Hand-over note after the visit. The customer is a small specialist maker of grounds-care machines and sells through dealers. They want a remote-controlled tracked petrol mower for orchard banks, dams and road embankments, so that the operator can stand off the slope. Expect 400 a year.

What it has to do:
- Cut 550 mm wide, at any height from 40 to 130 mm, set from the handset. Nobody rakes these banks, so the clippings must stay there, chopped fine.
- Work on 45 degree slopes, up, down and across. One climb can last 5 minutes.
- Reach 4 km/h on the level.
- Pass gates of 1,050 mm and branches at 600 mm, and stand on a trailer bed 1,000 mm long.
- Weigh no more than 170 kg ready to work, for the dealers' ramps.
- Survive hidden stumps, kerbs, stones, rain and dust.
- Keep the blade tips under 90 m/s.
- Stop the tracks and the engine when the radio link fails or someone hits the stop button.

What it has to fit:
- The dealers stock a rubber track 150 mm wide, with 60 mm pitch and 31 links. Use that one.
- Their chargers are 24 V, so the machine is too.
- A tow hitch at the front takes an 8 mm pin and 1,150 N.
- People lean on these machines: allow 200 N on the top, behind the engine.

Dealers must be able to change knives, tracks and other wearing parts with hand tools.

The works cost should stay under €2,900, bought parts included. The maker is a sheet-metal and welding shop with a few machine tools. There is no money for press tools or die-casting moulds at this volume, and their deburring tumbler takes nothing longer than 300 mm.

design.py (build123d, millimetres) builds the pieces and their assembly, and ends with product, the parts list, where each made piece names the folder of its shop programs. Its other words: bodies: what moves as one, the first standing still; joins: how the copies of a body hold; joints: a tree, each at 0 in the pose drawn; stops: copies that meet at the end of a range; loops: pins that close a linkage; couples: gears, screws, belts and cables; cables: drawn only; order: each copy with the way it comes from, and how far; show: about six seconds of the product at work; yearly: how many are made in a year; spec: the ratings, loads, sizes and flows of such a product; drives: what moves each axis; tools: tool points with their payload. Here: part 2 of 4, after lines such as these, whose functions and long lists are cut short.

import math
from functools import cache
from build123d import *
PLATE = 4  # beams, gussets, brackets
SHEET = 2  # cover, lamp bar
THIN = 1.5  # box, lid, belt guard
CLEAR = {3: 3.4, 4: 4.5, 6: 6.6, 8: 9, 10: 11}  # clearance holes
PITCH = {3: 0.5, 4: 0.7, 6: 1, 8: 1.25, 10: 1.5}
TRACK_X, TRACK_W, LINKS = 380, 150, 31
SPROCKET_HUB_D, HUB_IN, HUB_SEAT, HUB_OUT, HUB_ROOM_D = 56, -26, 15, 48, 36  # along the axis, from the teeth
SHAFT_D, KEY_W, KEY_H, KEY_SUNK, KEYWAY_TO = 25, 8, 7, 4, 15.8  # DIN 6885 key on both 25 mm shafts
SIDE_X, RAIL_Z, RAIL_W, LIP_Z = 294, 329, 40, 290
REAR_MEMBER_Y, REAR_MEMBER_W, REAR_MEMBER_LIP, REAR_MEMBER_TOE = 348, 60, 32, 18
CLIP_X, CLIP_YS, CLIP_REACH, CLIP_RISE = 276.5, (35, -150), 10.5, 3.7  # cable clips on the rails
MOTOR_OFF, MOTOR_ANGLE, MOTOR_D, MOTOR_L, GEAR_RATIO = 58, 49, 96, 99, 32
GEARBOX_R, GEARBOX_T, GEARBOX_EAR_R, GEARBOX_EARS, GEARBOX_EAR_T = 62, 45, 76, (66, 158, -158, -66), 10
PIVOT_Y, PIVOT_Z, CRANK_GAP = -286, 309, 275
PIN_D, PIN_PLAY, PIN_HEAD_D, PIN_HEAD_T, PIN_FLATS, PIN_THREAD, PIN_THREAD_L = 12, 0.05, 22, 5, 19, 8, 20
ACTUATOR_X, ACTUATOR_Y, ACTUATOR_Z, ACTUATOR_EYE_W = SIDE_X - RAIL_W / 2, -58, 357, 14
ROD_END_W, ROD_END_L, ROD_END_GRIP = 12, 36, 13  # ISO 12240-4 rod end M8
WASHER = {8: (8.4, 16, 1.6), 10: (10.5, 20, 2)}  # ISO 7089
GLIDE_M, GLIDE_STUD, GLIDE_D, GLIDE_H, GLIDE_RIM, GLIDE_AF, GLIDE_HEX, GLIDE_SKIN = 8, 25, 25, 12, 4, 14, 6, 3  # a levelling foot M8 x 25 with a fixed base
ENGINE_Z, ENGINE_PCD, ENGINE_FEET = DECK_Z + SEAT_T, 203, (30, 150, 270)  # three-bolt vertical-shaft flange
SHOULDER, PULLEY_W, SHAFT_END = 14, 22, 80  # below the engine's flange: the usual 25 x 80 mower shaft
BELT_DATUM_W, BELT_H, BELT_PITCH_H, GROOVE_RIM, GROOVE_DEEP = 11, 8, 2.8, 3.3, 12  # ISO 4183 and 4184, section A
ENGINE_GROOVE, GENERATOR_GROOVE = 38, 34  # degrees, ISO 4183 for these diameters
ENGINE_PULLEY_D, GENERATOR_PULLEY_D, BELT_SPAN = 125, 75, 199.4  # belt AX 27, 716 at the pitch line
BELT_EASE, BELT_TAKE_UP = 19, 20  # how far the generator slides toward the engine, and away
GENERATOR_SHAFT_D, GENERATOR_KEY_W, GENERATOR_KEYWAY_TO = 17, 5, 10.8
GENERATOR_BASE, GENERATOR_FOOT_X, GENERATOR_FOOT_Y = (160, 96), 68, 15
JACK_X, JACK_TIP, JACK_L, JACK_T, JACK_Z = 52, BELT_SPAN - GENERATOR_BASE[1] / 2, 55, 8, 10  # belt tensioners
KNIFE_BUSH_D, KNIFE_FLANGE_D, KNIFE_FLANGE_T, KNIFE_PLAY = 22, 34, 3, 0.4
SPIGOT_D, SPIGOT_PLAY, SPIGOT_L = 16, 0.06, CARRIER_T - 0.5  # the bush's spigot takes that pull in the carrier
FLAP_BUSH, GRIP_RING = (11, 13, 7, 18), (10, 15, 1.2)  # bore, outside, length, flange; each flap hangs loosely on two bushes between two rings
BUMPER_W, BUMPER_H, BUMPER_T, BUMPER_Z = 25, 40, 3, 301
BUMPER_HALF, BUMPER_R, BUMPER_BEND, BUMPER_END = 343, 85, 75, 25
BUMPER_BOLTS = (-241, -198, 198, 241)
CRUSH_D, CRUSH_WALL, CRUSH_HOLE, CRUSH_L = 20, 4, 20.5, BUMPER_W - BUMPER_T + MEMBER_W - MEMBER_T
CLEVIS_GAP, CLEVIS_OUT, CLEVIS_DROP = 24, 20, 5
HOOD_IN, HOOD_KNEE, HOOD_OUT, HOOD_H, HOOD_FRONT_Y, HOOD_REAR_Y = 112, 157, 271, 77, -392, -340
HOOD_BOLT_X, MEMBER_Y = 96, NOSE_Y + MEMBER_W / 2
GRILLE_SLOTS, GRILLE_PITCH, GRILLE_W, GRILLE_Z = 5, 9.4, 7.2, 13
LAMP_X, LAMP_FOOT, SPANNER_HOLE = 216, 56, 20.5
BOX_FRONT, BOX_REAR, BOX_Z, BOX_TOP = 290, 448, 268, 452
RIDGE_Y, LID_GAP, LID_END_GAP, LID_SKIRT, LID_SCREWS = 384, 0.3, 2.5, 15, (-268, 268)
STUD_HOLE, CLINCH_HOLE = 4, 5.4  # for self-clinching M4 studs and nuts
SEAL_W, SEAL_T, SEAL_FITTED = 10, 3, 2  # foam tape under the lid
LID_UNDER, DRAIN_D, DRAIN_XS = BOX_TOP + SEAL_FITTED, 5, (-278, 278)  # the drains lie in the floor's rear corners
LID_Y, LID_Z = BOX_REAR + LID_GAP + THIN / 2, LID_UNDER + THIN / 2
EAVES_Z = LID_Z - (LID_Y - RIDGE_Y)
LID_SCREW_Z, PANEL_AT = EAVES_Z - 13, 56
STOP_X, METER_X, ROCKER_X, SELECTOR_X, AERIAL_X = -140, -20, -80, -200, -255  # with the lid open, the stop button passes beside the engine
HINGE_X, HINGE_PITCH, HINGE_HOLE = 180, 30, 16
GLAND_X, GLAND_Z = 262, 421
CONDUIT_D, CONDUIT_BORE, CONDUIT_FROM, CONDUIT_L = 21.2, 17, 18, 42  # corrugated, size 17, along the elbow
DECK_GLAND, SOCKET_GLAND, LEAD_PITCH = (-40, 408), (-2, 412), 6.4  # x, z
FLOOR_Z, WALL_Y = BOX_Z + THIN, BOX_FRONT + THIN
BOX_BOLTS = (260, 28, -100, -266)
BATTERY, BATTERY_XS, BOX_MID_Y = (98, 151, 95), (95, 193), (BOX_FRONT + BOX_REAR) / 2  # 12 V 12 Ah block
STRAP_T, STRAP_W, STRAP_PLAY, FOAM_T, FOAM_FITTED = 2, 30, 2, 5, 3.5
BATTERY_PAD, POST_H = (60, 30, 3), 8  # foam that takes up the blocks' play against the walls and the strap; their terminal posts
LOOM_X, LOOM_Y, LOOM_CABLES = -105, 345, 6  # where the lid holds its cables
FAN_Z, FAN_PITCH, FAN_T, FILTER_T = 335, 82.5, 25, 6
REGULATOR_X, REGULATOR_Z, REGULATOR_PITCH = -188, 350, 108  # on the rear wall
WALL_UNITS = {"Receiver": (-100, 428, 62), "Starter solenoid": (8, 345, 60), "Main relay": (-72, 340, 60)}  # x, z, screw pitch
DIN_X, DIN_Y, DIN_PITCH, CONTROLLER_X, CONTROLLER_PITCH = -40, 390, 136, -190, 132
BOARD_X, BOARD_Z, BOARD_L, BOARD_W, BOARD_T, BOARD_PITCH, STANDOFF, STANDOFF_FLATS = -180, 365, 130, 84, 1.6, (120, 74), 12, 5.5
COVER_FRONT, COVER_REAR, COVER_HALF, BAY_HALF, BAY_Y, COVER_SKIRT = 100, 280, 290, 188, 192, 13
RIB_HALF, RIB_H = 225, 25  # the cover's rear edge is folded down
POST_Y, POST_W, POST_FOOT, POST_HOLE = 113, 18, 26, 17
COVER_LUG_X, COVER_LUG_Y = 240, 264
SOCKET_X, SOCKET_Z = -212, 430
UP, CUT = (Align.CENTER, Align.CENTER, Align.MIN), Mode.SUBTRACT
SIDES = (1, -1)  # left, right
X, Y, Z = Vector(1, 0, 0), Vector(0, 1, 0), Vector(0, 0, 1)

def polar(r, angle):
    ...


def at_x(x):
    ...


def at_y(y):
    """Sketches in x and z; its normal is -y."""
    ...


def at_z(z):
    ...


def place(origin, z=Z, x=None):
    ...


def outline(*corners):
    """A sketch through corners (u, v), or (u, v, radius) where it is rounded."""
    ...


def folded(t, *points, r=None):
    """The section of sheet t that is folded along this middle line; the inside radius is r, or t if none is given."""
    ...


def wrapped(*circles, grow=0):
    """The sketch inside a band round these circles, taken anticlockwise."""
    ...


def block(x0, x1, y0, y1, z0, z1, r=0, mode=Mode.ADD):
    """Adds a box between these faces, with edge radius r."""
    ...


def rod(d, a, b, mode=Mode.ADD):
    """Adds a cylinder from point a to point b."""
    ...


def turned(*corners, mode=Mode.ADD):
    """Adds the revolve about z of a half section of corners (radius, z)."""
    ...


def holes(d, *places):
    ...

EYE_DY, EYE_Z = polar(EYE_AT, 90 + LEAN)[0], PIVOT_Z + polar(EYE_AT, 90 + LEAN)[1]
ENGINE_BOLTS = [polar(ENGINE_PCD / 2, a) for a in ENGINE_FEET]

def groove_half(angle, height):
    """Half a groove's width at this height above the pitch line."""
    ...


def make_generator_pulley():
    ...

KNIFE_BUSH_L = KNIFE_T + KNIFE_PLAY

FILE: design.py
def make_knife_bush():
    """Its spigot sits in the carrier, its shoulder is clamped under it, and the knife lies on its flange"""
    r, flange, spigot, top = KNIFE_BUSH_D / 2, KNIFE_FLANGE_D / 2, (SPIGOT_D - SPIGOT_PLAY) / 2, KNIFE_BUSH_L + SPIGOT_L
    with BuildPart() as bush:
        turned((5.1, -KNIFE_FLANGE_T), (flange, -KNIFE_FLANGE_T), (flange, 0), (r, 0), (r, KNIFE_BUSH_L), (spigot, KNIFE_BUSH_L), (spigot, top - 0.5), (spigot - 0.5, top), (5.1, top))
    return bush.part


# ---------------------------------------------------------------- bumper and lamp bar


def make_bumper():
    """Tube 40 x 25 x 3, bent back at both ends."""
    with BuildPart() as bumper:
        with BuildLine() as path:
            Line((0, 0), (BUMPER_HALF, 0))
            bend = JernArc((BUMPER_HALF, 0), (1, 0), BUMPER_R, BUMPER_BEND)
            PolarLine(bend @ 1, BUMPER_END, BUMPER_BEND)
        with BuildSketch(Plane.YZ):
            RectangleRounded(BUMPER_W, BUMPER_H, 2 * BUMPER_T)
            RectangleRounded(BUMPER_W - 2 * BUMPER_T, BUMPER_H - 2 * BUMPER_T, BUMPER_T, mode=CUT)
        sweep(path=path.wire())
        mirror(about=Plane.YZ)
        for x in BUMPER_BOLTS:
            rod(CLEAR[10], (x, 0, 0), (x, -BUMPER_W, 0), CUT)
            rod(CRUSH_HOLE, (x, 0, 0), (x, BUMPER_W, 0), CUT)
    return bumper.part


def make_crush_sleeve():
    """Carries a bumper bolt's pull across both tubes"""
    with BuildPart() as tube:
        with BuildSketch(Plane.YZ):
            Circle(CRUSH_D / 2)
            Circle(CRUSH_D / 2 - CRUSH_WALL, mode=CUT)
        extrude(amount=CRUSH_L / 2, both=True)
    return tube.part


def make_clevis_lug():
    with BuildPart() as lug:
        with BuildSketch():
            add(outline((0, 16), (-6, 16), (-CLEVIS_OUT - 11, 1, 9), (-CLEVIS_OUT - 11, -16, 9), (0, -16)))
            holes(9, (-CLEVIS_OUT, -CLEVIS_DROP))
        extrude(amount=PLATE)
    return lug.part


def make_lamp_bar():
    """A strip that rises to two hoods, each with a slotted face folded down in front of its lamp. Its origin lies on the front member."""
    front, rear, top = HOOD_FRONT_Y - MEMBER_Y, HOOD_REAR_Y - MEMBER_Y, HOOD_H - SHEET / 2
    fold, slant = front + 2 * SHEET, (HOOD_KNEE - HOOD_IN) / HOOD_H
    with BuildPart() as bar:
        with BuildSketch(at_y(rear)):
            add(folded(SHEET, (0, SHEET / 2), (HOOD_IN, SHEET / 2), (HOOD_KNEE, top), (HOOD_OUT, top)))
        extrude(amount=rear - fold - 1)
        with BuildSketch(at_y(fold + 1)):  # the foot and the slopes reach forward to the faces
            add(folded(SHEET, (0, SHEET / 2), (HOOD_IN, SHEET / 2), (HOOD_IN + 0.9 * (HOOD_KNEE - HOOD_IN), SHEET / 2 + 0.9 * (HOOD_H - SHEET))))
        extrude(amount=SHEET + 0.5)
        with BuildSketch(at_x(HOOD_KNEE + 3)):
            add(folded(SHEET, (fold + 5, top), (front + SHEET / 2, top), (front + SHEET / 2, top - 8)))
        extrude(amount=HOOD_OUT - HOOD_KNEE - 3)
        with BuildSketch(at_y(front + SHEET)):
            add(outline((HOOD_IN, 1), (HOOD_OUT - 25, 1, 3), (HOOD_OUT, 51, 5), (HOOD_OUT, top - 6), (HOOD_IN + slant * (top - 6) - 0.5, top - 6)))
            for k in range(GRILLE_SLOTS):
                z = GRILLE_Z + k * GRILLE_PITCH
                with Locations((HOOD_IN + 66 + slant * z, z)):
                    SlotOverall(106 - k, GRILLE_W, mode=CUT)
        extrude(amount=SHEET)
        with Locations((HOOD_BOLT_X, 0)):
            Hole(CLEAR[8] / 2)
        mirror(about=Plane.YZ)
    return bar.part


# ---------------------------------------------------------------- electrical box and top cover

HINGE_XS = [s * HINGE_X + k * HINGE_PITCH / 2 for s in SIDES for k in SIDES]
WALL_SCREWS = [(x + s * pitch / 2, z) for x, z, pitch in WALL_UNITS.values() for s in SIDES]
REGULATOR_SCREWS = [(REGULATOR_X + s * REGULATOR_PITCH / 2, REGULATOR_Z) for s in SIDES]
FLOOR_STUDS = [(x + s * pitch / 2, DIN_Y) for x, pitch in ((DIN_X, DIN_PITCH), (CONTROLLER_X, CONTROLLER_PITCH)) for s in SIDES]
BOARD_HOLES = [(a * BOARD_PITCH[0] / 2, b * BOARD_PITCH[1] / 2) for a in SIDES for b in SIDES]
FAN_HOLES = [(BOX_MID_Y + a * FAN_PITCH / 2, FAN_Z + b * FAN_PITCH / 2) for a in SIDES for b in SIDES]
SLOPE_OUT, SLOPE_DOWN = Vector(0, 1, 1).normalized(), Vector(0, 1, -1).normalized()
PANEL = Plane(Vector(0, RIDGE_Y, LID_Z) + SLOPE_DOWN * PANEL_AT + SLOPE_OUT * (THIN / 2), x_dir=X, z_dir=SLOPE_OUT)
COVER_BOLTS = [(s * x, y) for s in SIDES for x, y in ((ACTUATOR_X, POST_Y + POST_HOLE), (COVER_LUG_X, COVER_LUG_Y))]


def make_box_tray():
    """Front wall, floor and rear wall. What hangs on the walls is screwed on from outside."""
    front, rear, floor = BOX_FRONT + THIN / 2, BOX_REAR - THIN / 2, BOX_Z + THIN / 2
    front_holes = {STUD_HOLE: [(x, BOX_TOP - HINGE_HOLE) for x in HINGE_XS], CLEAR[4]: WALL_SCREWS, CLEAR[3]: [(BOARD_X + x, BOARD_Z + z) for x, z in BOARD_HOLES],
                   25.2: [(s * GLAND_X, GLAND_Z) for s in SIDES], 32.2: [DECK_GLAND], 16.2: [SOCKET_GLAND]}
    floor_holes = {STUD_HOLE: FLOOR_STUDS, CLEAR[8]: [(x, REAR_MEMBER_Y) for x in BOX_BOLTS], DRAIN_D: [(x, BOX_REAR - 12) for x in DRAIN_XS]}
    rear_holes = {CLEAR[4]: REGULATOR_SCREWS, CLINCH_HOLE: [(x, LID_SCREW_Z) for x in LID_SCREWS]}
    with BuildPart() as tray:
        with BuildSketch(Plane.YZ):
            add(folded(THIN, (front, BOX_TOP), (front, floor), (rear, floor), (rear, EAVES_Z - 3)))
        extrude(amount=SIDE_X - THIN, both=True)
        for face, sizes in ((at_y(WALL_Y), front_holes), (at_z(BOX_Z), floor_holes), (at_y(BOX_REAR), rear_holes)):
            with BuildSketch(face):
                for d, places in sizes.items():
                    with Locations(*places):
                        Circle(d / 2)
            extrude(amount=THIN, mode=CUT)
    return tray.part


def under_lid(depth, end):
    """The line in y and z that runs this far under the lid's sheet, from the box's front to y = end."""
    off = THIN / 2 + depth
    return (BOX_FRONT, LID_Z - off), (RIDGE_Y - off * math.tan(math.pi / 8), LID_Z - off), (end, LID_Z - (end - RIDGE_Y) - off * math.sqrt(2))


def make_box_end():
    """With the round grille for the fan's air, which comes in past the batteries on the left and goes out on the right."""
    with BuildPart() as end:
        with BuildSketch():
            add(outline((BOX_FRONT, BOX_Z, 3), (BOX_REAR, BOX_Z, 3), *under_lid(SEAL_FITTED, BOX_REAR)[::-1]))
            with Locations((BOX_MID_Y, FAN_Z)):
                for r in (13, 22, 31, 40):
                    gap = math.degrees(5 / r)
                    for start in (90, 210, 330):
                        SlotArc(CenterArc((0, 0), r, start + gap, 120 - 2 * gap, mode=Mode.PRIVATE), 5, mode=CUT)
            holes(CLEAR[4], *FAN_HOLES)
        extrude(amount=THIN)
    return end.part


def make_lid():
    """Flat top, sloping switch panel and rear flange, with skirts over the box's ends."""
    half, skirt = SIDE_X + LID_END_GAP - THIN, SIDE_X + LID_END_GAP + THIN / 2
    ridge, slope_l = Vector(0, RIDGE_Y, LID_Z), (LID_Y - RIDGE_Y) * math.sqrt(2)
    with BuildPart() as lid:
        with BuildSketch(Plane.YZ):
            add(folded(THIN, (BOX_FRONT, LID_Z), (RIDGE_Y, LID_Z), (LID_Y, EAVES_Z), (LID_Y, LID_SCREW_Z - 9)))
        extrude(amount=half - 1, both=True)
        for end, way, length in ((ridge - Y * 6, -Y, RIDGE_Y - BOX_FRONT - 12), (ridge + SLOPE_DOWN * (slope_l - 6), -SLOPE_DOWN, slope_l - 12)):
            with BuildSketch(Plane(end, x_dir=X, z_dir=way)):
                add(folded(THIN, (-skirt, 1 - LID_SKIRT), (-skirt, 0), (skirt, 0), (skirt, 1 - LID_SKIRT)))
            extrude(amount=length)
        with BuildSketch(PANEL):
            with Locations((STOP_X, 0), (SELECTOR_X, 0)):
                Circle(22.3 / 2)  # IEC 60947-5-1 panel hole
            with Locations((METER_X, 0)):
                Rectangle(45.4, 26.4)
            with Locations((ROCKER_X, 0)):
                Rectangle(13, 19.2)
            with Locations((AERIAL_X, 0)):
                Circle(6.5 / 2)  # SMA bulkhead
        extrude(amount=-THIN, mode=CUT)
        for x in HINGE_XS:
            rod(CLINCH_HOLE, (x, BOX_FRONT + HINGE_HOLE, LID_UNDER), (x, BOX_FRONT + HINGE_HOLE, LID_UNDER + THIN), CUT)
        for x in LID_SCREWS:
            rod(CLEAR[4], (x, BOX_REAR, LID_SCREW_Z), (x, LID_Y + THIN, LID_SCREW_Z), CUT)
    return lid.part


def make_cover_lug():
    with BuildPart() as lug:
        with BuildSketch():
            add(outline((-12, BOX_FRONT - COVER_LUG_Y), (-12, -11, 6), (12, -11, 6), (12, BOX_FRONT - COVER_LUG_Y)))
            holes(6, (0, 0))  # M6
        extrude(amount=-PLATE)
    return lug.part


def make_top_cover():
    """Over the drive motors, with a bay for the engine's tank. The right wing's front skirt is deeper and holds the charging socket."""
    bend, mid = 2 * SHEET, SHEET / 2
    side, front = COVER_HALF - bend, COVER_FRONT + bend
    with BuildPart() as cover:
        with BuildSketch():
            half = [(BAY_HALF, BAY_Y, 25), (BAY_HALF, front + 1), (side - 1, front + 1), (side - 1, COVER_REAR, 22), (RIB_HALF + 2, COVER_REAR), (RIB_HALF + 2, COVER_REAR - bend - 2)]
            add(outline(*half, *[(-c[0], *c[1:]) for c in half[::-1]]))
            holes(CLEAR[6], *COVER_BOLTS)
        extrude(amount=SHEET)
        with BuildSketch(Plane.YZ):
            add(folded(SHEET, (COVER_REAR - bend - 3, mid), (COVER_REAR - 1 - mid, mid), (COVER_REAR - 1 - mid, SHEET - RIB_H)))
        extrude(amount=RIB_HALF, both=True)
        for s in SIDES:
            with BuildSketch(at_y(COVER_REAR - 30)):
                add(folded(SHEET, (s * (side - 2), mid), (s * (COVER_HALF - mid), mid), (s * (COVER_HALF - mid), SHEET - COVER_SKIRT)))
            extrude(amount=COVER_REAR - 30 - front - 1)
            with BuildSketch(at_x(s * BAY_HALF)):
                add(folded(SHEET, (front + 2, mid), (COVER_FRONT + mid, mid), (COVER_FRONT + mid, SHEET - COVER_SKIRT)))
            extrude(amount=s * (side - 1 - BAY_HALF))
        with BuildSketch(at_y(COVER_FRONT + SHEET)):
            low = SOCKET_Z - BOX_TOP - 18
            add(outline((-BAY_HALF, -5), (2 * SOCKET_X + BAY_HALF, -5), (2 * SOCKET_X + BAY_HALF, low, 6), (-BAY_HALF, low, 6)))
        extrude(amount=SHEET)
        rod(16.2, (SOCKET_X, COVER_FRONT, SOCKET_Z - BOX_TOP), (SOCKET_X, front, SOCKET_Z - BOX_TOP), CUT)
    return cover.part


def make_post():
    """A Z of flat steel between the rail and the top cover."""
    low, high = PLATE / 2, BOX_TOP - RAIL_Z - PLATE / 2
    with BuildPart() as post:
        with BuildSketch(Plane.YZ):
            add(folded(PLATE, (-POST_FOOT, low), (0, low), (0, high), (POST_FOOT, high)))
        extrude(amount=POST_W / 2, both=True)
        with Locations((0, -POST_HOLE)):
            Hole(CLEAR[6] / 2)
        with Locations((0, POST_HOLE, high)):
            Hole(6 / 2)  # M6
    return post.part


def make_battery_strap():
    """It presses on both blocks through a strip of foam"""
    half, low = (BATTERY[0] + STRAP_T) / 2 + STRAP_PLAY, STRAP_T / 2
    near, far, high = BATTERY_XS[0] - half, BATTERY_XS[1] + half, BATTERY[2] + FOAM_FITTED + low
    with BuildPart() as strap:
        with BuildSketch(Plane.XZ):
            add(folded(STRAP_T, (near - 26, low), (near, low), (near, high), (far, high), (far, low), (far + 26, low)))
        extrude(amount=STRAP_W / 2, both=True)
        with Locations(*[(x, 0) for x in BOX_BOLTS[:2]]):
            Hole(CLEAR[8] / 2)
    return strap.part


def make_control_board():
    """Reads the receiver, and switches lift, lamps, starter and ignition"""
    with BuildPart() as board:
        with BuildSketch():
            Rectangle(BOARD_L, BOARD_W)
            holes(3.2, *BOARD_HOLES)
        extrude(amount=BOARD_T)
    return board.part


# ---------------------------------------------------------------- bought: gearmotor (z outward, the motor lies at +x)

GEAR_SHAFT_END = TRACK_X + HUB_SEAT - 1 - SIDE_X
GEAR_SHOULDER = TRACK_X + HUB_IN - SIDE_X
SPROCKET_KEY_L, SPROCKET_KEY_AT = 32, GEAR_SHOULDER + 20
GEAR_BEARING_ZS = (3, GEARBOX_T - 3)


def make_gearbox():
    """Die-cast case: a planetary stage under the motor, then a spur stage."""
    lobes = lambda less: wrapped((0, 0, GEARBOX_R - less), (MOTOR_OFF, 0, 46 - less))
    with BuildPart() as case:
        extrude(lobes(0), GEARBOX_T)
        fillet(case.edges().group_by(Axis.Z)[-1], 6)
        with BuildSketch():
            for a in GEARBOX_EARS:
                add(wrapped((*polar(GEARBOX_EAR_R, a), 11), (*polar(40, a), 20)))
                holes(CLEAR[8], polar(GEARBOX_EAR_R, a))
        extrude(amount=GEARBOX_EAR_T)
        rod(62, (0, 0, 0), (0, 0, GEAR_SHOULDER - 2))
        extrude(at_z(17) * lobes(5), GEARBOX_T - 23, mode=CUT)
        rod(32.4, (0, 0, 3), (0, 0, GEAR_SHOULDER), CUT)
        for z in GEAR_BEARING_ZS:
            rod(47, (0, 0, z), (0, 0, z + 12), CUT)
        rod(15, (MOTOR_OFF, 0, 0), (MOTOR_OFF, 0, 17), CUT)
    return case.part


def make_gearbox_bearing():
    return ring(25, 47, 12)


def make_gearbox_shaft():
    """The output with its wheel, keyway and M10 end."""
    r, (low, high) = SHAFT_D / 2, GEAR_BEARING_ZS
    with BuildPart() as shaft:
        turned((0, low + 1), (r, low + 1), (r, low + 12), (15, low + 12), (15, 20), (50, 20), (50, 36), (15, 36), (15, high), (r, high), (r, high + 12), (16, high + 12), (16, GEAR_SHOULDER),
               (r, GEAR_SHOULDER), (r, GEAR_SHAFT_END - 1), (r - 1, GEAR_SHAFT_END), (0, GEAR_SHAFT_END))
        extrude(keyway(r - KEY_SUNK, SPROCKET_KEY_AT, SPROCKET_KEY_L, KEY_W), KEY_H, mode=CUT)
        rod(10, (0, 0, GEAR_SHAFT_END), (0, 0, GEAR_SHAFT_END - 22), CUT)
    return shaft.part


def make_motor_can():
    """Steel can with its two magnets; the origin is on the motor's axis."""
    with BuildPart() as can:
        turned((MOTOR_D / 2, 0), (MOTOR_D / 2, 12 - MOTOR_L), (MOTOR_D / 2 - 3, 12 - MOTOR_L), (MOTOR_D / 2 - 3, -76), (36, -76), (36, -12), (MOTOR_D / 2 - 3, -12), (MOTOR_D / 2 - 3, -4), (7, -4), (7, 0))
    return can.part


def make_motor_shield():
    with BuildPart() as shield:
        turned((6.1, 12 - MOTOR_L), (MOTOR_D / 2, 12 - MOTOR_L), (MOTOR_D / 2, -MOTOR_L, 3), (6.1, -MOTOR_L))
    return shield.part


def make_motor_brake():
    """Spring-applied, on the end shield"""
    with BuildPart() as brake:
        turned((22, -MOTOR_L), (34, -MOTOR_L), (34, -MOTOR_L - 22, 3), (0, -MOTOR_L - 22), (0, -MOTOR_L - 7), (22, -MOTOR_L - 7))
    return brake.part


def make_motor_rotor():
    """Brake disc, commutator, armature and pinion."""
    with BuildPart() as rotor:
        turned((0, -MOTOR_L - 6), (21, -MOTOR_L - 6), (21, -MOTOR_L - 1), (6, -MOTOR_L - 1), (6, -85), (16, -85), (16, -74), (35, -74), (35, -14), (6, -14), (6, 19), (7, 19), (7, 37), (0, 37))
    return rotor.part


# ---------------------------------------------------------------- bought: engine 224 cc, from the crankshaft's axis in its flange

CYLINDER_Z, SHROUD_LOW, SHROUD_TOP, CAGE_R, CAGE_TOP_R, CAGE_H = 68, 130, 210, 110, 78, 36
CLEANER, CAGE_NUT_R = (82, 165, -228, -83), 102
CRANK_KEY_L, CRANK_KEY_AT = 50, -45
OUTLET_D, OUTLET_L, OUTLET_DROOP = 20, 30, 15  # the silencer's elbow
SHROUD_ROWS = ((120, 34, 196), (104, 72, 205), (68, 105, 209), (15, 123, 209), (-45, 119, 209), (-105, 98, 206), (-170, 82, 196), (-222, 74, 186), (-238, 62, 176))  # y, half width, top


@cache
def make_engine_block():
    """Sump, crankcase, finned cylinder, head and rocker cover."""
    with BuildPart() as case:
        turned((0, 0), (84, 0), (86, 44), (89, 44), (89, 50), (82, 50), (80, 118, 10), (30, 118), (30, SHROUD_LOW), (0, SHROUD_LOW))
        with BuildSketch():
            for a in ENGINE_FEET:
                add(wrapped((*polar(ENGINE_PCD / 2, a), 13), (*polar(60, a), 24)))
        extrude(amount=20)
        rod(84, (0, -50, CYLINDER_Z), (0, -198, CYLINDER_Z))
        with BuildSketch(*[at_y(-96 - 11 * k) for k in range(9)]):
            with Locations((0, CYLINDER_Z + 4)):
                RectangleRounded(102, 98, 14)
        extrude(amount=3)
        block(-48, 48, -238, -196, 24, SHROUD_LOW, 6)
        block(-37, 37, -268, -228, 30, 104, 9)
        with BuildSketch(at_y(-238)):  # the rocker cover's flange and its four bolts
            with Locations((0, 67)):
                RectangleRounded(92, 78, 8)
        extrude(amount=3)
        with BuildSketch(at_y(-241)):
            with Locations((0, 67)), GridLocations(82, 62, 2, 2):
                RegularPolygon(4, 6, major_radius=False, rotation=30)
        extrude(amount=5)
        rod(136, (0, 0, 10), (0, 0, 108), CUT)
        rod(75, (0, -40, CYLINDER_Z), (0, -190, CYLINDER_Z), CUT)
        rod(32.4, (0, 0, 0), (0, 0, SHROUD_LOW), CUT)
        for x, y in ENGINE_BOLTS:
            rod(10, (x, y, 0), (x, y, 20), CUT)
    return case.part


def make_crankshaft():
    """With its webs and flywheel fan; the end is 25 mm, keyed and tapped M10."""
    r = SHAFT_D / 2
    with BuildPart() as shaft:
        turned((0, -SHAFT_END), (r - 1, -SHAFT_END), (r, 1 - SHAFT_END), (r, -SHOULDER), (16, -SHOULDER), (16, 38), (56, 38), (56, 55), (0, 55))
        turned((0, 81), (56, 81), (56, 98), (16, 98), (16, 136), (88, 136), (88, 162), (94, 162), (94, 186), (50, 186), (50, 166), (0, 166))
        rod(32, (0, 26, 55), (0, 26, 81))
        extrude(keyway(r - KEY_SUNK, CRANK_KEY_AT, CRANK_KEY_L, KEY_W), KEY_H, mode=CUT)
        rod(10, (0, 0, -SHAFT_END), (0, 0, 24 - SHAFT_END), CUT)
    return shaft.part


@cache
def make_engine_shroud():
    with BuildPart() as crest:
        for y, half, top in ((-80, 64, 209.5), (-130, 54, 207), (-180, 44, 198), (-216, 38, 189)):
            with BuildSketch(at_y(y)):
                with Locations((0, top - 10)):
                    RectangleRounded(2 * half, 20, 5)
        loft()
    with BuildPart() as shroud:
        for y, half, top in SHROUD_ROWS:
            with BuildSketch(at_y(y)):
                add(outline((-half, SHROUD_LOW), (half, SHROUD_LOW), (half - 3, top, 22), (3 - half, top, 22)))
        loft()
        add(crest.part)
        turned((0, SHROUD_TOP - 22), (CAGE_R + 3, SHROUD_TOP - 22), (CAGE_R + 2, SHROUD_TOP, 2), (0, SHROUD_TOP))
        block(*CLEANER, 100, 220, mode=CUT)
        turned((31, SHROUD_LOW - 1), (31, SHROUD_LOW + 3), (98, SHROUD_LOW + 3), (98, 190), (80, 196), (80, SHROUD_TOP + 5), (0, SHROUD_TOP + 5), (0, SHROUD_LOW - 1), mode=CUT)
    return shroud.part


@cache
def make_recoil_cage():
    """The recoil starter's cage: six grilles round it, slots on top, the rope pulley inside and seats for three dome nuts."""
    top, wall = CAGE_H, 3
    cone = lambda z: CAGE_R - (CAGE_R - CAGE_TOP_R) * z / top
    with BuildPart() as cage:
        turned((0, top), (CAGE_TOP_R, top, 4), (CAGE_R, 0), (CAGE_R - wall - 1, 0), (CAGE_TOP_R - wall, top - wall), (0, top - wall))
        with BuildSketch(at_z(4)):
            for sector in range(6):
                for bar in range(4):
                    a = 60 * sector + 10 + bar * 10.5
                    Polygon(polar(66, a), polar(130, a), polar(130, a + 8.5), polar(66, a + 8.5), align=None)
        extrude(amount=top - 9, mode=CUT)
        for z in (9, 15, 21, 27):
            turned((cone(z) - 3.5, z), (cone(z) - 0.5, z), (cone(z + 1.5) - 0.5, z + 1.5), (cone(z + 1.5) - 3.5, z + 1.5))
        with BuildSketch(at_z(top)):
            with PolarLocations(53, 24):
                SlotOverall(32, 5)
        extrude(amount=-wall, mode=CUT)
        turned((0, 2), (72, 2), (72, 26), (12, 26), (12, top - 1), (0, top - 1))
        with PolarLocations(CAGE_NUT_R, 3):
            Cylinder(9.5, 3, align=UP)
            with Locations((0, 0, 3)):
                Cylinder(7.5, top, align=UP, mode=CUT)
    return cage.part


def make_cage_nut():
    with BuildPart() as nut:
        with BuildSketch():
            RegularPolygon(5, 6, major_radius=False)
        extrude(amount=5)
        turned((0, 5), (4.5, 5), (4.5, 9, 3.5), (0, 9))
    return nut.part


def make_starter_grip():
    root, way = Vector(0, 86, 12), Vector(0, *polar(1, 40))
    with BuildPart() as handle:
        rod(14, (0, 0, 0), (0, 0, 36))
        block(-9, 9, -12, 12, 30, 44, 5)
    with BuildPart() as grip:
        with Locations(place(root, way)):
            add(handle.part)
        add(make_recoil_cage(), mode=CUT)
        add(grip.solids().sort_by(SortBy.VOLUME)[-1], mode=Mode.REPLACE)
    return grip.part

def make_air_cleaner():
    x0, x1, y0, y1 = CLEANER
    with BuildPart() as box:
        with BuildSketch(at_x(x0)):
            add(outline((y0, 135), (y1, 135), (y1, 202, 14), (y0 + 70, 200, 100), (y0, 184, 24)))
        extrude(amount=x1 - x0)
        fillet(box.faces().sort_by(Axis.X)[-1].edges().filter_by(lambda e: e.center().Z > 136), 12)
        block(x0, x1, y0, y1, 114, 135, 3)
        block(x0 + 2, x1 - 2, y0 + 2, y1 - 2, 130, 138)
        with BuildSketch(at_z(198)):
            with Locations((x0 + 38, -136)):
                Circle(19)
                with PolarLocations(20.5, 10):
                    Circle(3, mode=CUT)
        extrude(amount=13)
    return box.part


def make_carburettor():
    with BuildPart() as body:
        rod(30, (48, -215, 86), (140, -215, 86))
        block(84, 128, -234, -190, 70, 104, 5)
        rod(42, (106, -212, 44), (106, -212, 72))
        rod(12, (106, -212, 100), (106, -212, 114))
        rod(10, (96, -244, 90), (96, -230, 90))
    return body.part


def make_intake_elbow():
    with BuildPart() as elbow:
        block(140, 160, -226, -190, 70, 114, 6)
        with BuildSketch(at_x(140)):
            with Locations((-212, 88)):
                SlotOverall(58, 20)
        extrude(amount=22)
    return elbow.part


def make_silencer():
    with BuildPart() as can:
        with BuildSketch(at_y(-140)):
            add(outline((-126, 40, 12), (-56, 40, 12), (-56, 128, 6), (-126, 128, 20)))
        extrude(amount=126)
        fillet(can.faces().sort_by(Axis.Y)[0].edges(), 5)
        with BuildSketch(at_y(-242)):  # the guard rises in front of the shroud and arches over the plug
            add(outline((-124, 70), (-70, 70), (-70, 148, 20), (-4, 148), (-4, 152), (-124, 152, 26)))
        extrude(amount=28)
        rod(26, (-48, -216, 80), (-60, -216, 80))
        with BuildLine() as elbow:  # the outlet blows forward and down, clear of the lift's bushes, the actuator and the leads
            knee = Vector(-142, -170, 70)
            FilletPolyline(knee + X * 18, knee, knee + Vector(0, *polar(OUTLET_L, 180 + OUTLET_DROOP)), radius=14)
        with BuildSketch(Plane(knee + X * 18, z_dir=X)):
            Circle(OUTLET_D / 2)
            Circle(OUTLET_D / 2 - THIN, mode=CUT)
        sweep(path=elbow.wire())
        with Locations(*[(-126, -255 + 14 * k, 82) for k in range(5)]):
            Box(4, 6, 44, mode=CUT)
        rod(9, (-80, -266, 100), (-80, -273, 100))
    return can.part


def make_plug_cap():
    with BuildPart() as cap:
        rod(15, (-24, -250, 111), (-2, -250, 143))
        rod(12, (-22, -250, 115), (-22, -238, 115))
    return cap.part


def make_fuel_tank():
    """Round the back of the shroud, with its filler neck and cap."""
    with BuildPart() as tank:
        block(-78, 138, 44, 154, 120, 193, 12)
        rod(252, (0, 0, 118), (0, 0, 200), CUT)
        with Locations((112, 96, 0)):
            Cylinder(21, 198, align=UP)
            Cylinder(22, 120, align=UP, mode=CUT)
        with BuildSketch(at_z(197)):
            with Locations((112, 96)):
                Circle(28)
                with PolarLocations(32, 8):
                    Circle(6, mode=CUT)
        extrude(amount=21)
        for x in (-40, 40):
            block(x - 8, x + 8, 71, 135, 115, 121)
        add([make_engine_block(), make_engine_shroud()], mode=CUT)
    return tank.part


def make_starter_motor():
    with BuildPart() as motor:
        rod(54, (-112, -40, 34), (-112, -40, 124))
        rod(8, (-136, -40, 50), (-148, -40, 50))  # terminal stud
        block(-100, -76, -52, -28, 100, 108)
        add(make_engine_block(), mode=CUT)
    return motor.part


def make_throttle_lever():
    with BuildPart() as bracket:
        block(56, 210, 42, 62, 104, 108)
        block(202, 210, 42, 134, 108, 122, 1)
        block(202, 210, 42, 62, 106, 110)
        rod(6, (206, 72, 120), (206, 108, 152))
        add(make_engine_block(), mode=CUT)
    return bracket.part


def make_throttle_knob():
    top = Vector(206, 120, 163)
    with BuildPart() as knob:
        with BuildSketch(Plane(top)):
            Ellipse(22, 12)
            Rectangle(44, 12, align=(Align.CENTER, Align.MAX), mode=CUT)
        revolve(axis=Axis(top, X))
        rod(10, top, (206, 105, 149.3))
        add(make_throttle_lever(), mode=CUT)
    return knob.part


# ---------------------------------------------------------------- bought: generator and belt

GENERATOR_KEY_L, GENERATOR_TERMINALS = 16, 58


def make_generator():
    with BuildPart() as case:
        with BuildSketch():
            RectangleRounded(*GENERATOR_BASE, 8)
            with Locations(*[(s * GENERATOR_FOOT_X, (BELT_EASE - BELT_TAKE_UP) / 2) for s in SIDES]):
                SlotCenterToCenter(BELT_TAKE_UP + BELT_EASE + 2 * GENERATOR_FOOT_Y, CLEAR[8], rotation=90, mode=CUT)
        extrude(amount=8)
        with BuildSketch():
            Circle(54)
            with PolarLocations(54, 20):
                Rectangle(10, 8, mode=CUT)
        extrude(amount=96)
        for s in SIDES:  # the jack screws' pads
            block(s * JACK_X - 6, s * JACK_X + 6, JACK_TIP - BELT_SPAN, JACK_TIP - BELT_SPAN + 10, 0, 18)
        block(-16, 16, -GENERATOR_TERMINALS, -46, 20, 42)
        turned((0, 96), (48, 96), (46, 112, 6), (0, 112))
        rod(84, (0, 0, 19.8), (0, 0, 84.2), CUT)
        rod(22.1, (0, 0, 0), (0, 0, 102), CUT)
    return case.part


def make_generator_rotor():
    r, end = GENERATOR_SHAFT_D / 2, 1 - SHOULDER - PULLEY_W
    with BuildPart() as rotor:
        turned((0, end), (r - 1, end), (r, end + 1), (r, -SHOULDER), (11, -SHOULDER), (11, 20), (41, 20), (41, 84), (11, 84), (11, 100), (0, 100))
        extrude(keyway(r - 3, -SHOULDER - PULLEY_W / 2, GENERATOR_KEY_L, GENERATOR_KEY_W), GENERATOR_KEY_W, mode=CUT)
        rod(8, (0, 0, end), (0, 0, end + 20), CUT)
    return rotor.part


def make_v_belt():
    """Its flanks close as it bends; drawn as they lie in the grooves."""
    pulleys, inner = ((0, 0, ENGINE_PULLEY_D / 2), (0, BELT_SPAN, GENERATOR_PULLEY_D / 2)), BELT_PITCH_H - BELT_H
    with BuildPart() as belt:
        extrude(wrapped(*pulleys, grow=BELT_PITCH_H), groove_half(ENGINE_GROOVE, BELT_PITCH_H), both=True)
        extrude(wrapped(*pulleys, grow=inner), PULLEY_W, both=True, mode=CUT)
        for s in SIDES:
            loft([at_z(s * groove_half(ENGINE_GROOVE, height)) * wrapped(*pulleys, grow=height) for height in (inner, BELT_PITCH_H)], ruled=True, mode=CUT)
        with Locations((0, BELT_SPAN)):
            add(make_generator_pulley(), mode=CUT)
    return belt.part


# ---------------------------------------------------------------- bought: lift actuator (z from the rear eye along the rod, the motor at +y)

ACTUATOR_L = math.dist((ACTUATOR_Y, ACTUATOR_Z), (PIVOT_Y + EYE_DY, EYE_Z))
ACTUATOR_IN, ACTUATOR_MOTOR_END, ACTUATOR_ROD_D, ACTUATOR_TUBE_END, ACTUATOR_MOTOR_OFF = 198, 148, 24, 170, 36


def make_actuator_housing():
    """Rear eye, gear case, ribbed tube and the lead screw."""
    with BuildPart() as housing:
        with BuildSketch(Plane.YZ):
            add(wrapped((0, 0, 10), (0, 20, 11)))
            Circle((PIN_D + 0.1) / 2, mode=CUT)
        extrude(amount=ACTUATOR_EYE_W / 2, both=True)
        with BuildSketch(at_z(20)):
            add(outline((-20, -19, 8), (20, -19, 8), (22, ACTUATOR_MOTOR_OFF + 22, 20), (-22, ACTUATOR_MOTOR_OFF + 22, 20)))
        extrude(amount=22)
        fillet(housing.faces().filter_by(Plane.XY).sort_by(Axis.Z)[0].outer_wire().edges(), 3)
        block(-20, 20, -17, 14, 36, 72, 3)
        with Locations(*[(s * 20, -1, 56) for s in SIDES]):
            Box(4, 19, 22, mode=CUT)
        with BuildSketch(at_z(72)):
            RectangleRounded(34, 30, 8)
            with GridLocations(28, 21, 2, 2):
                Circle(4.5)
        extrude(amount=ACTUATOR_TUBE_END - 72 - 8)
        block(-19, 19, -17, 15, ACTUATOR_TUBE_END - 9, ACTUATOR_TUBE_END, 3)
        with BuildSketch(at_z(40)):
            Circle(ACTUATOR_ROD_D / 2 + 0.1)
            Circle(5, mode=CUT)
        extrude(amount=ACTUATOR_TUBE_END, mode=CUT)
    return housing.part


def make_actuator_motor():
    end = ACTUATOR_MOTOR_END
    with BuildPart() as motor:
        turned((0, 42), (21, 42), (21, end, 2), (11, end), (9, end + 8, 4), (0, end + 8))
        for s in SIDES:
            rod(5, (s * 6, s * 15, end), (s * 6, s * 15, end + 1.5))  # tie bolts
    return motor.part


def make_actuator_rod():
    """Its origin is the front eye."""
    with BuildPart() as tube:
        turned((5.2, 44 - ACTUATOR_IN), (ACTUATOR_ROD_D / 2, 44 - ACTUATOR_IN), (ACTUATOR_ROD_D / 2, 13), (ACTUATOR_ROD_D / 2 - 1, 14), (9.5, 14), (9.5, -14), (0, -14), (0, -30), (5.2, -30))
        rod(PIN_D + 0.1, (-20, 0, 0), (20, 0, 0), CUT)
    return tube.part


def make_rod_end():
    """Female, M8; the bore lies along x, the shank along z."""
    with BuildPart() as body:
        rod(22, (-4.5, 0, 0), (4.5, 0, 0))
        rod(12.5, (0, 0, 9.5), (0, 0, ROD_END_L))
        with BuildSketch(at_z(ROD_END_L)):
            RegularPolygon(7, 6, major_radius=False, rotation=30)
        extrude(amount=-5)
        rod(8, (0, 0, ROD_END_L), (0, 0, ROD_END_L - 16), CUT)
        Sphere(8, mode=CUT)
    return body.part


def make_rod_end_ball():
    with BuildPart() as ball:
        Sphere(7.95)
        Box(20, 20, ROD_END_W, mode=Mode.INTERSECT)
        Hole(8 / 2)
    return ball.part


# ---------------------------------------------------------------- bought: lamps and electrics

LAMP_W, LAMP_H, LAMP_LOW, LAMP_FRONT, LAMP_D = 90, 56, 9, -18, 42  # from the middle of the front member's top


def lamp_lug():
    """The housing's T-shaped lug, which the foot grips."""
    with BuildPart() as lug:
        block(-10, 10, -6, 6, 4, LAMP_LOW + 1)
        block(-16, 16, -6, 6, 2, 4)
    return lug.part


def make_lamp_housing():
    """LED work lamp with the lug for its foot; it shines toward -y."""
    with BuildPart() as housing:
        block(-LAMP_W / 2, LAMP_W / 2, LAMP_FRONT, LAMP_FRONT + LAMP_D, LAMP_LOW, LAMP_LOW + LAMP_H, 4)
        with Locations(*[(10 * k, LAMP_FRONT + LAMP_D, LAMP_LOW + LAMP_H / 2) for k in range(-3, 4)]):
            Box(6, 24, LAMP_H, mode=CUT)
        block(4 - LAMP_W / 2, LAMP_W / 2 - 4, LAMP_FRONT + 1, LAMP_FRONT + 12, LAMP_LOW + 5, LAMP_LOW + LAMP_H - 5, mode=CUT)
        block(5 - LAMP_W / 2, LAMP_W / 2 - 5, LAMP_FRONT, LAMP_FRONT + 1, LAMP_LOW + 6, LAMP_LOW + LAMP_H - 6, mode=CUT)  # the bezel
        add(lamp_lug())
    return housing.part


def make_lamp_foot():
    with BuildPart() as foot:
        block(-LAMP_FOOT - 9, 24, -12, 12, 0, 3)
        block(-24, 24, -12, 12, 2, LAMP_LOW)
        add(lamp_lug(), mode=CUT)
        with Locations((-LAMP_FOOT, 0)):
            Hole(CLEAR[6] / 2)
    return foot.part


def make_lamp_reflector():
    """Two rows of four cups, each with its LED."""
    with BuildPart() as plate:
        Box(LAMP_W - 8, LAMP_H - 10, 11, align=UP)
        with Locations((0, 0, 3)), GridLocations(20, 19, 4, 2):
            Cone(3, 9, 8, align=UP, mode=CUT)
            Cylinder(2, 3, align=UP)
    return plate.part


def make_battery():
    """Sealed lead-acid block, with two terminal posts at its front end."""
    w, length, h = BATTERY
    with BuildPart() as battery:
        block(-w / 2, w / 2, -length / 2, length / 2, 0, h, 3)
        for s in SIDES:
            rod(12, (s * 32, 16 - length / 2, h), (s * 32, 16 - length / 2, h + POST_H))
    return battery.part


def flanged_unit(pitch, length, width, height, fins=0):
    """A cased unit on two M4 ears of 3 mm."""
    with BuildPart() as unit:
        block(-length / 2, length / 2, -width / 2, width / 2, 0, height, 2)
        with BuildSketch():
            SlotCenterToCenter(pitch, 14)
            holes(CLEAR[4], *[(s * pitch / 2, 0) for s in SIDES])
        extrude(amount=3)
        if fins:
            with Locations((0, 0, height)), GridLocations(length / (fins + 1), 0, fins, 1):
                Box(length / fins / 2, width, height * 0.7, mode=CUT)
    return unit.part


def make_regulator():
    return flanged_unit(REGULATOR_PITCH, 94, 44, 32, fins=9)


def make_receiver():
    return flanged_unit(WALL_UNITS["Receiver"][2], 48, 28, 16)


def make_main_relay():
    with BuildPart() as relay:
        add(flanged_unit(WALL_UNITS["Main relay"][2], 46, 44, 36))
        for s in SIDES:
            rod(6, (s * 13, 20, 20), (s * 13, 34, 20))
    return relay.part


def make_starter_solenoid():
    with BuildPart() as solenoid:
        add(flanged_unit(WALL_UNITS["Starter solenoid"][2], 30, 24, 6))
        rod(36, (0, -22, 21), (0, 14, 21))
        block(-22, 22, 12, 26, 3, 39, 3)
        for s in SIDES:
            rod(6, (s * 13, 24, 21), (s * 13, 40, 21))
    return solenoid.part


def make_drive_controller():
    with BuildPart() as controller:
        add(flanged_unit(CONTROLLER_PITCH, 118, 84, 24))
        block(-38, 38, -38, 30, 22, 44, 2)
        with Locations((0, 0, 24)), GridLocations(96, 18, 2, 4):
            Cylinder(5, 6, align=UP)
    return controller.part


def make_din_rail():
    """EN 60715, 35 x 7.5."""
    with BuildPart() as rail:
        with BuildSketch(Plane.YZ):
            add(folded(1, (-17.5, 7), (-13, 7), (-13, 0.5), (13, 0.5), (13, 7), (17.5, 7), r=0.5))
        extrude(amount=DIN_PITCH / 2 + 8, both=True)
        with GridLocations(DIN_PITCH, 0, 2, 1):
            Hole(CLEAR[4] / 2)
    return rail.part


def din_module(width, length, height):
    """Its origin lies on the rail's top; its hooks snap under the rail's edges."""
    with BuildPart() as module:
        with BuildSketch(Plane.YZ):
            half = [(17.6, 0), (17.6, -1.1), (16.8, -1.1), (17.6, -4), (length / 2, -4), (length / 2, height - 18), (length / 4, height - 18), (length / 4, height)]
            add(outline(*half, *[(-u, v) for u, v in half[::-1]]))
        extrude(amount=width / 2, both=True)
    return module.part


def make_breaker(width):
    with BuildPart() as breaker:
        add(din_module(width, 80, 60))
        block(-6, 6, -8, 0, 58, 68, 1)
    return breaker.part


def make_terminal_block():
    with BuildPart() as bus:
        add(din_module(56, 56, 42))
        with Locations((0, 0, 42)), GridLocations(9, 14, 6, 2):
            Hole(3.9, 6)
    return bus.part


def make_fan():
    with BuildPart() as fan:
        with BuildSketch():
            RectangleRounded(92, 92, 5)
            Circle(44, mode=CUT)
            with GridLocations(FAN_PITCH, FAN_PITCH, 2, 2):
                Circle(4.3 / 2, mode=CUT)
        extrude(amount=FAN_T)
        Cylinder(18.5, 23, align=UP)
        with PolarLocations(31, 4, 45):
            Box(30, 4, 3, align=UP)
        with PolarLocations(30, 7), Locations(Location((0, 0, 14), (40, 0, 0))):
            Box(25, 20, 1.5)
    return fan.part


def make_air_filter():
    """A mat in a plastic frame, with the fan's hole pattern."""
    with BuildPart() as frame:
        with BuildSketch():
            RectangleRounded(96, 96, 5)
            with GridLocations(FAN_PITCH, FAN_PITCH, 2, 2):
                Circle(CLEAR[4] / 2, mode=CUT)
        extrude(amount=FILTER_T)
        for z in (0, FILTER_T - 1):
            rod(88, (0, 0, z), (0, 0, z + 1), CUT)
    return frame.part


def panel_body(collar_h):
    """The 22 mm body of a panel switch; the panel's face is z = 0."""
    with BuildPart() as body:
        turned((0, collar_h), (14.8, collar_h, 1.2), (14.8, 0), (11, 0), (11, -13), (0, -13))
    return body.part


def make_stop_body():
    return panel_body(11)


def make_stop_head():
    with BuildPart() as head:
        turned((0, 11), (9, 11), (9, 20), (15, 20, 1.5), (15, 39, 9), (0, 39))
    return head.part


def make_selector():
    with BuildPart() as selector:
        add(panel_body(9))
        rod(23, (0, 0, 9), (0, 0, 13))
        block(-3.5, 3.5, -14, 14, 11, 25, 2)
    return selector.part


def make_panel_nut():
    with BuildPart() as nut:
        with BuildSketch():
            Circle(14.5)
            with PolarLocations(14.5, 12):
                Circle(1.5, mode=CUT)
            Circle(11, mode=CUT)
        extrude(amount=6)
    return nut.part


def make_contact_block():
    with BuildPart() as contacts:
        block(-14.7, 14.7, -14.7, 14.7, -19, -13, 2)
        block(-10, 10, -19, 19, -47, -18, 1)
    return contacts.part


def snap_in(width, length, rim, depth):
    """A panel instrument: a rim in front, and two catches that spring out behind the sheet."""
    with BuildPart() as body:
        block(-width / 2 - rim, width / 2 + rim, -length / 2 - rim, length / 2 + rim, 0, 2)
        block(-width / 2, width / 2, -length / 2, length / 2, -depth, 0)
        with BuildSketch(Plane.YZ):
            for s in SIDES:
                Polygon((s * length / 2, -THIN), (s * (length / 2 + 0.6), -THIN), (s * length / 2, -8), align=None)
        extrude(amount=3, both=True)
    return body.part


def make_voltmeter():
    with BuildPart() as meter:
        add(snap_in(45, 26, 1.5, 18))
        block(-17, 17, -7, 7, 1.5, 2, mode=CUT)
    return meter.part


def make_light_switch():
    with BuildPart() as switch:
        add(snap_in(12.8, 19, 1, 13))
        with BuildSketch(Plane.YZ):
            Polygon((-7, 2), (7, 2), (7, 6), (0, 3.5), (-7, 3), align=None)
        extrude(amount=4.5, both=True)
    return switch.part


def make_aerial():
    with BuildPart() as aerial:
        turned((0, 34), (4, 34, 3), (5.5, 0), (3, 0), (3, -9), (0, -9))
    return aerial.part


def make_charging_socket():
    """With its yellow cap."""
    with BuildPart() as socket:
        block(-13, 13, -13, 13, 0, 9, 2)
        rod(16, (0, 0, 0), (0, 0, -16))
    return socket.part


def hexagon_nut(d, across, height):
    with BuildPart() as nut:
        add(hexagon(across, height))
        Hole(d / 2)
    return nut.part


def make_socket_nut():
    return hexagon_nut(16, 20, 4)


def make_aerial_nut():
    return hexagon_nut(6, 10, 3)


GLAND_KNEE, GLAND_WAY = 16, Vector(0, *polar(1, 125))
MAIN, HEAVY, LIGHT, PAIR = 7.2, 5.5, 3, 4.5  # cables across: 16, 10 and 1.5 mm2, and two or more light cores in one sheath
SIDE_LEADS = {"motor plus": (HEAVY, -3.1, -3.4), "motor minus": (HEAVY, 3.1, -3.4), "lift": (PAIR, -5.2, 2.2), "brake": (PAIR, 0, 5), "lamp": (PAIR, 5.2, 2.2)}  # across, x and z in the seal
DECK_LEADS = {"earth": (HEAVY, 0, 0), **{name: (d, *polar(LEAD_PITCH, 60 * k)) for k, (name, d) in enumerate(
    (("starter", HEAVY), ("kill", PAIR), ("ignition", PAIR), ("phase 1", HEAVY), ("phase 2", HEAVY), ("phase 3", HEAVY)))}}
SOCKET_LEADS = {"plus": (LIGHT, -2, 0), "minus": (LIGHT, 2, 0)}


def seal_holes(leads, start, end):
    for d, x, z in leads.values():
        rod(d + 0.2, (x, z, start), (x, z, end), CUT)


def make_conduit_gland():
    """M25, with a 35 degree elbow, a push-in socket for the conduit and a seal round each lead."""
    knee = Vector(0, 0, GLAND_KNEE)
    with BuildPart() as gland:
        add(hexagon(32, 8))
        rod(25, (0, 0, -10), knee)
        with Locations(knee):
            Sphere(13)
        rod(25, knee, knee + GLAND_WAY * 14)
        with Locations(place(knee + GLAND_WAY * 12, GLAND_WAY, X)):
            add(hexagon(29, 16))
        rod(CONDUIT_BORE, (0, 0, -2), knee, CUT)
        seal_holes(SIDE_LEADS, -10, -2)
        with Locations(knee):
            Sphere(9.5, mode=CUT)
        rod(CONDUIT_BORE, knee, knee + GLAND_WAY * 30, CUT)
        rod(CONDUIT_D, knee + GLAND_WAY * CONDUIT_FROM, knee + GLAND_WAY * 30, CUT)
    return gland.part


def make_conduit():
    crest, root, pitch = CONDUIT_D / 2, CONDUIT_BORE / 2 + 0.6, 3
    ribs = [corner for z in range(0, CONDUIT_L, pitch) for corner in ((root, z), (crest, z + 0.3), (crest, z + 1.7), (root, z + 2))]
    with BuildPart() as tube:
        turned((CONDUIT_BORE / 2, 0), *ribs, (root, CONDUIT_L), (CONDUIT_BORE / 2, CONDUIT_L))
    return tube.part


def make_gland_nut():
    return hexagon_nut(25, 32, 6)


def cable_gland(d, across, height, entry, leads):
    """Body, dome nut and a seal with a hole for each lead; the wall's outer face is z = 0."""
    with BuildPart() as gland:
        add(hexagon(across, height / 4))
        turned((0, -entry), (d / 2, -entry), (d / 2, height / 2), (0.47 * across, height / 2), (0.47 * across, height, across / 6), (0, height))
        with Locations((0, 0, 0.4 * height)):
            add(hexagon(across, 0.35 * height))
        seal_holes(leads, -entry, height)
    return gland.part


def make_deck_gland():
    return cable_gland(32, 36, 35, 10, DECK_LEADS)


def make_deck_gland_nut():
    return hexagon_nut(32, 38, 6)


def make_socket_gland():
    return cable_gland(16, 19, 23, 8, SOCKET_LEADS)


def make_socket_gland_nut():
    return hexagon_nut(16, 22, 5)


CLAMP_BORE, CLAMP_OUT, CLAMP_RISE, CLAMP_LEGS = 19, 11.6, 22, 2


def make_lead_clamp():
    """A rubber-lined P-clip; the origin is its screw, and the leads run along x."""
    with BuildPart() as clip:
        block(-6, 6, -7, CLAMP_RISE, 0, CLAMP_LEGS)
        rod(2 * CLAMP_OUT, (-6, CLAMP_RISE, CLAMP_OUT), (6, CLAMP_RISE, CLAMP_OUT))
        rod(CLAMP_BORE, (-6, CLAMP_RISE, CLAMP_OUT), (6, CLAMP_RISE, CLAMP_OUT), CUT)
        Hole(CLEAR[6] / 2)
    return clip.part


def make_lid_seal():
    """Along the lid's front edge and both ends; drawn at its free thickness."""
    with BuildPart() as seal:
        for s in SIDES:
            with BuildSketch(at_x(s * SIDE_X)):
                add(folded(SEAL_T, *under_lid(SEAL_T / 2, BOX_REAR - 4), r=0.2))
            extrude(amount=-s * SEAL_W)
        block(-SIDE_X, SIDE_X, BOX_FRONT, BOX_FRONT + SEAL_W, LID_UNDER - SEAL_T, LID_UNDER)
    return seal.part


HINGE_L, HINGE_T, KNUCKLE_D, KNUCKLE_OUT = 60, 3, 9, 4


def hinge_leaf(reach, knuckles):
    """Half of a black butt hinge along x. The leaf reaches along +y and bears on z = -KNUCKLE_OUT."""
    with BuildPart() as leaf:
        block(-HINGE_L / 2, HINGE_L / 2, KNUCKLE_D / 2 + 0.3, reach + 8, -KNUCKLE_OUT, HINGE_T - KNUCKLE_OUT)
        for x0, x1 in knuckles:
            rod(KNUCKLE_D - 1, (x0, 0, 0), (x1, 0, 0))
            block(x0, x1, 0, KNUCKLE_D, -KNUCKLE_OUT, HINGE_T - KNUCKLE_OUT)
        with Locations(*[(s * HINGE_PITCH / 2, reach) for s in SIDES]):
            Hole(CLEAR[4] / 2)
    return leaf.part


def make_hinge_lid_leaf():
    with BuildPart() as leaf:
        add(hinge_leaf(HINGE_HOLE + KNUCKLE_OUT, [(-14.8, 14.8)]))
        rod(4.1, (-15, 0, 0), (15, 0, 0), CUT)
    return leaf.part


def make_hinge_box_leaf():
    with BuildPart() as leaf:
        add(hinge_leaf(HINGE_HOLE + SEAL_FITTED + THIN + KNUCKLE_OUT, [(-HINGE_L / 2, -15), (15, HINGE_L / 2)]))
        rod(4, (-15, 0, 0), (15, 0, 0))
    return leaf.part


# ---------------------------------------------------------------- bought: standard parts

FLANGE_BOLT = {6: (10, 6.6, 14.2), 8: (13, 8.1, 18), 10: (15, 9.2, 22.3)}  # DIN 6921: across flats, height, flange
HEXAGON = {4: (7, 2.8, 3.2, 5), 8: (13, 5.3, 6.8, 9.2), 10: (16, 6.4, 8.4, 11.4)}  # across flats; heights of ISO 4017 head, ISO 4032 nut, ISO 10511 nut
PAN_HEAD = {3: (5.6, 2.4), 4: (8, 3.1), 6: (12, 4.6)}  # ISO 7045


def ring(bore, d, height):
    with BuildPart() as body:
        Cylinder(d / 2, height, align=UP)
        Hole(bore / 2)
    return body.part


def hexagon(across, height):
    with BuildPart() as body:
        with BuildSketch():
            RegularPolygon(across / 2, 6, major_radius=False)
        extrude(amount=height)
        Cone(0.475 * across + 1.732 * height, 0.475 * across, height, align=UP, mode=Mode.INTERSECT)
    return body.part


def flange_head(d, height):
    across, _, flange = FLANGE_BOLT[d]
    with BuildPart() as head:
        add(hexagon(across, height))
        turned((0, 0), (flange / 2, 0), (flange / 2, 0.15 * d), (across / 2 - 0.5, 0.3 * d), (0, 0.3 * d))
    return head.part


def shank(d, length):
    turned((0, 0), (d / 2, 0), (d / 2, 0.6 - length), (d / 2 - 0.6, -length), (0, -length))


@cache
def make_flange_bolt(d, length):
    with BuildPart() as bolt:
        add(flange_head(d, FLANGE_BOLT[d][1]))
        shank(d, length)
    return bolt.part


@cache
def make_flange_nut(d):
    with BuildPart() as nut:
        add(flange_head(d, d))
        Hole(d / 2)
    return nut.part


@cache
def make_hex_bolt(d, length):
    with BuildPart() as bolt:
        add(hexagon(*HEXAGON[d][:2]))
        shank(d, length)
    return bolt.part


@cache
def make_nut(d):
    return hexagon_nut(d, HEXAGON[d][0], HEXAGON[d][2])


@cache
def make_thin_nut(d):
    return hexagon_nut(d, HEXAGON[d][0], d / 2)


@cache
def make_cap_screw(d, length):
    with BuildPart() as screw:
        turned((0, 0), (0.8 * d, 0), (0.8 * d, 0.9 * d), (0.7 * d, d), (0, d))
        shank(d, length)
        with BuildSketch(at_z(d)):
            RegularPolygon(0.4 * d, 6, major_radius=False)
        extrude(amount=-0.55 * d, mode=CUT)
    return screw.part


@cache
def make_lock_nut(d):
    across, _, height, overall = HEXAGON[d]
    with BuildPart() as nut:
        add(hexagon(across, height))
        turned((0, height), (0.47 * across, height), (0.4 * across, overall), (0, overall))
        Hole(d / 2)
    return nut.part


@cache
def make_pan_screw(d, length):
    head, height = PAN_HEAD[d]
    with BuildPart() as screw:
        turned((0, 0), (head / 2, 0), (head / 2, height, height / 2), (0, height))
        shank(d, length)
        with Locations((0, 0, height)):
            Box(d, 0.2 * d, height, mode=CUT)
            Box(0.2 * d, d, height, mode=CUT)
    return screw.part


def make_standoff():
    with BuildPart() as spacer:
        Cylinder(0.59 * STANDOFF_FLATS, STANDOFF, align=UP)
        chamfer(spacer.edges().filter_by(GeomType.CIRCLE), 0.08 * STANDOFF_FLATS)
        with BuildSketch():
            RegularPolygon(STANDOFF_FLATS / 2, 6, major_radius=False, rotation=30)
        extrude(amount=STANDOFF, mode=Mode.INTERSECT)
        Cylinder(3 / 2, STANDOFF, align=UP, mode=CUT)
    return spacer.part


@cache
def make_stud():
    """Self-clinching, M4 x 12; its head lies flush in the sheet's far face."""
    with BuildPart() as stud:
        turned((0, 0), (2, 0), (2, 11.5), (1.5, 12), (0, 12))
    return stud.part


@cache
def make_clinch_nut():
    with BuildPart() as nut:
        turned((2, -0.9), (CLINCH_HOLE / 2, -0.9), (CLINCH_HOLE / 2, 0), (3.95, 0), (3.95, 2), (2, 2))
    return nut.part


CLIP_LEGS = 2.6


@cache
def make_cable_clip():
    """A nylon P-clip for 5 mm; the origin is its screw, and the cable runs along y at -x."""
    with BuildPart() as clip:
        block(-CLIP_REACH, 5, -5, 5, 0, CLIP_LEGS)
        rod(2 * CLIP_RISE, (-CLIP_REACH, -5, CLIP_RISE), (-CLIP_REACH, 5, CLIP_RISE))
        rod(5, (-CLIP_REACH, -5, CLIP_RISE), (-CLIP_REACH, 5, CLIP_RISE), CUT)
        Hole(4.4 / 2)
    return clip.part


def make_loom_clip():
    """Self-adhesive; it hangs from z = 0, with the cables side by side along x."""
    half = 2.5 * LOOM_CABLES + 0.5
    with BuildPart() as clip:
        block(-half - 4, half + 4, -10, 10, -1.5, 0)
        block(-half - 2, half + 2, -5, 5, -8.5, -1)
        block(-half, half, -5, 5, -7, -1.5, mode=CUT)
    return clip.part


def make_battery_foam():
    """Drawn at its free thickness."""
    with BuildPart() as strip:
        block(-90, 90, -STRAP_W / 2, STRAP_W / 2, -FOAM_T, 0)
    return strip.part


@cache
def make_battery_pad():
    """Drawn at its free thickness."""
    with BuildPart() as pad:
        Box(*BATTERY_PAD, align=UP)
    return pad.part


def make_glide_stud():
    """Moulded into its pad, whose back lies on z = 0."""
    with BuildPart() as stud:
        with Locations((0, 0, GLIDE_SKIN - GLIDE_H)):
            Cylinder(GLIDE_M / 2, GLIDE_STUD + GLIDE_H - GLIDE_SKIN, align=UP)
        chamfer(stud.edges().sort_by(Axis.Z)[-1], 0.6 * PITCH[GLIDE_M])
    return stud.part


def make_glide_pad():
    """With a hexagon for the spanner that sets it."""
    with BuildPart() as pad:
        with Locations((0, 0, -GLIDE_H)):
            Cylinder(GLIDE_D / 2, GLIDE_RIM, align=UP)
            fillet(pad.edges().sort_by(Axis.Z)[-1], 0.4 * GLIDE_RIM)
            chamfer(pad.edges().sort_by(Axis.Z)[0], 0.6)
            with Locations((0, 0, GLIDE_RIM)):
                Cone(0.36 * GLIDE_D, 0.58 * GLIDE_AF, GLIDE_H - GLIDE_RIM - GLIDE_HEX, align=UP)
        with BuildSketch():
            RegularPolygon(GLIDE_AF / 2, 6, major_radius=False)
        extrude(amount=-GLIDE_HEX)
        rod(GLIDE_M, (0, 0, GLIDE_SKIN - GLIDE_H), (0, 0, 0), CUT)
    return pad.part


def make_hood_buffer():
    """Stuck under a hood, it rests on the lamp."""
    with BuildPart() as buffer:
        turned((0, 0), (10, 0), (8.4, -10), (0, -10))
    return buffer.part


WASHER_T = {8: 2, 10: 2.5}  # ISO 7093


@cache
def make_large_washer(d):
    return ring(1.05 * d, 3 * d, WASHER_T[d])


@cache
def make_washer(d):
    return ring(*WASHER[d])


def make_inner_ring(bearing):
    bore, d, width = bearing
    return ring(bore, bore + 0.32 * (d - bore), width)


def make_outer_ring(bearing):
    bore, d, width = bearing
    return ring(bore + 0.32 * (d - bore) + 0.1, d, width)


def make_grip_ring():
    """As it sits: spread with pliers, and let go on the plain rod."""
    bore, d, t = GRIP_RING
    with BuildPart() as clip:
        with BuildSketch():
            Circle(d / 2)
            Circle(bore / 2, mode=CUT)
            Rectangle(1.5, d, align=(Align.CENTER, Align.MAX), mode=CUT)
        extrude(amount=t / 2, both=True)
    return clip.part
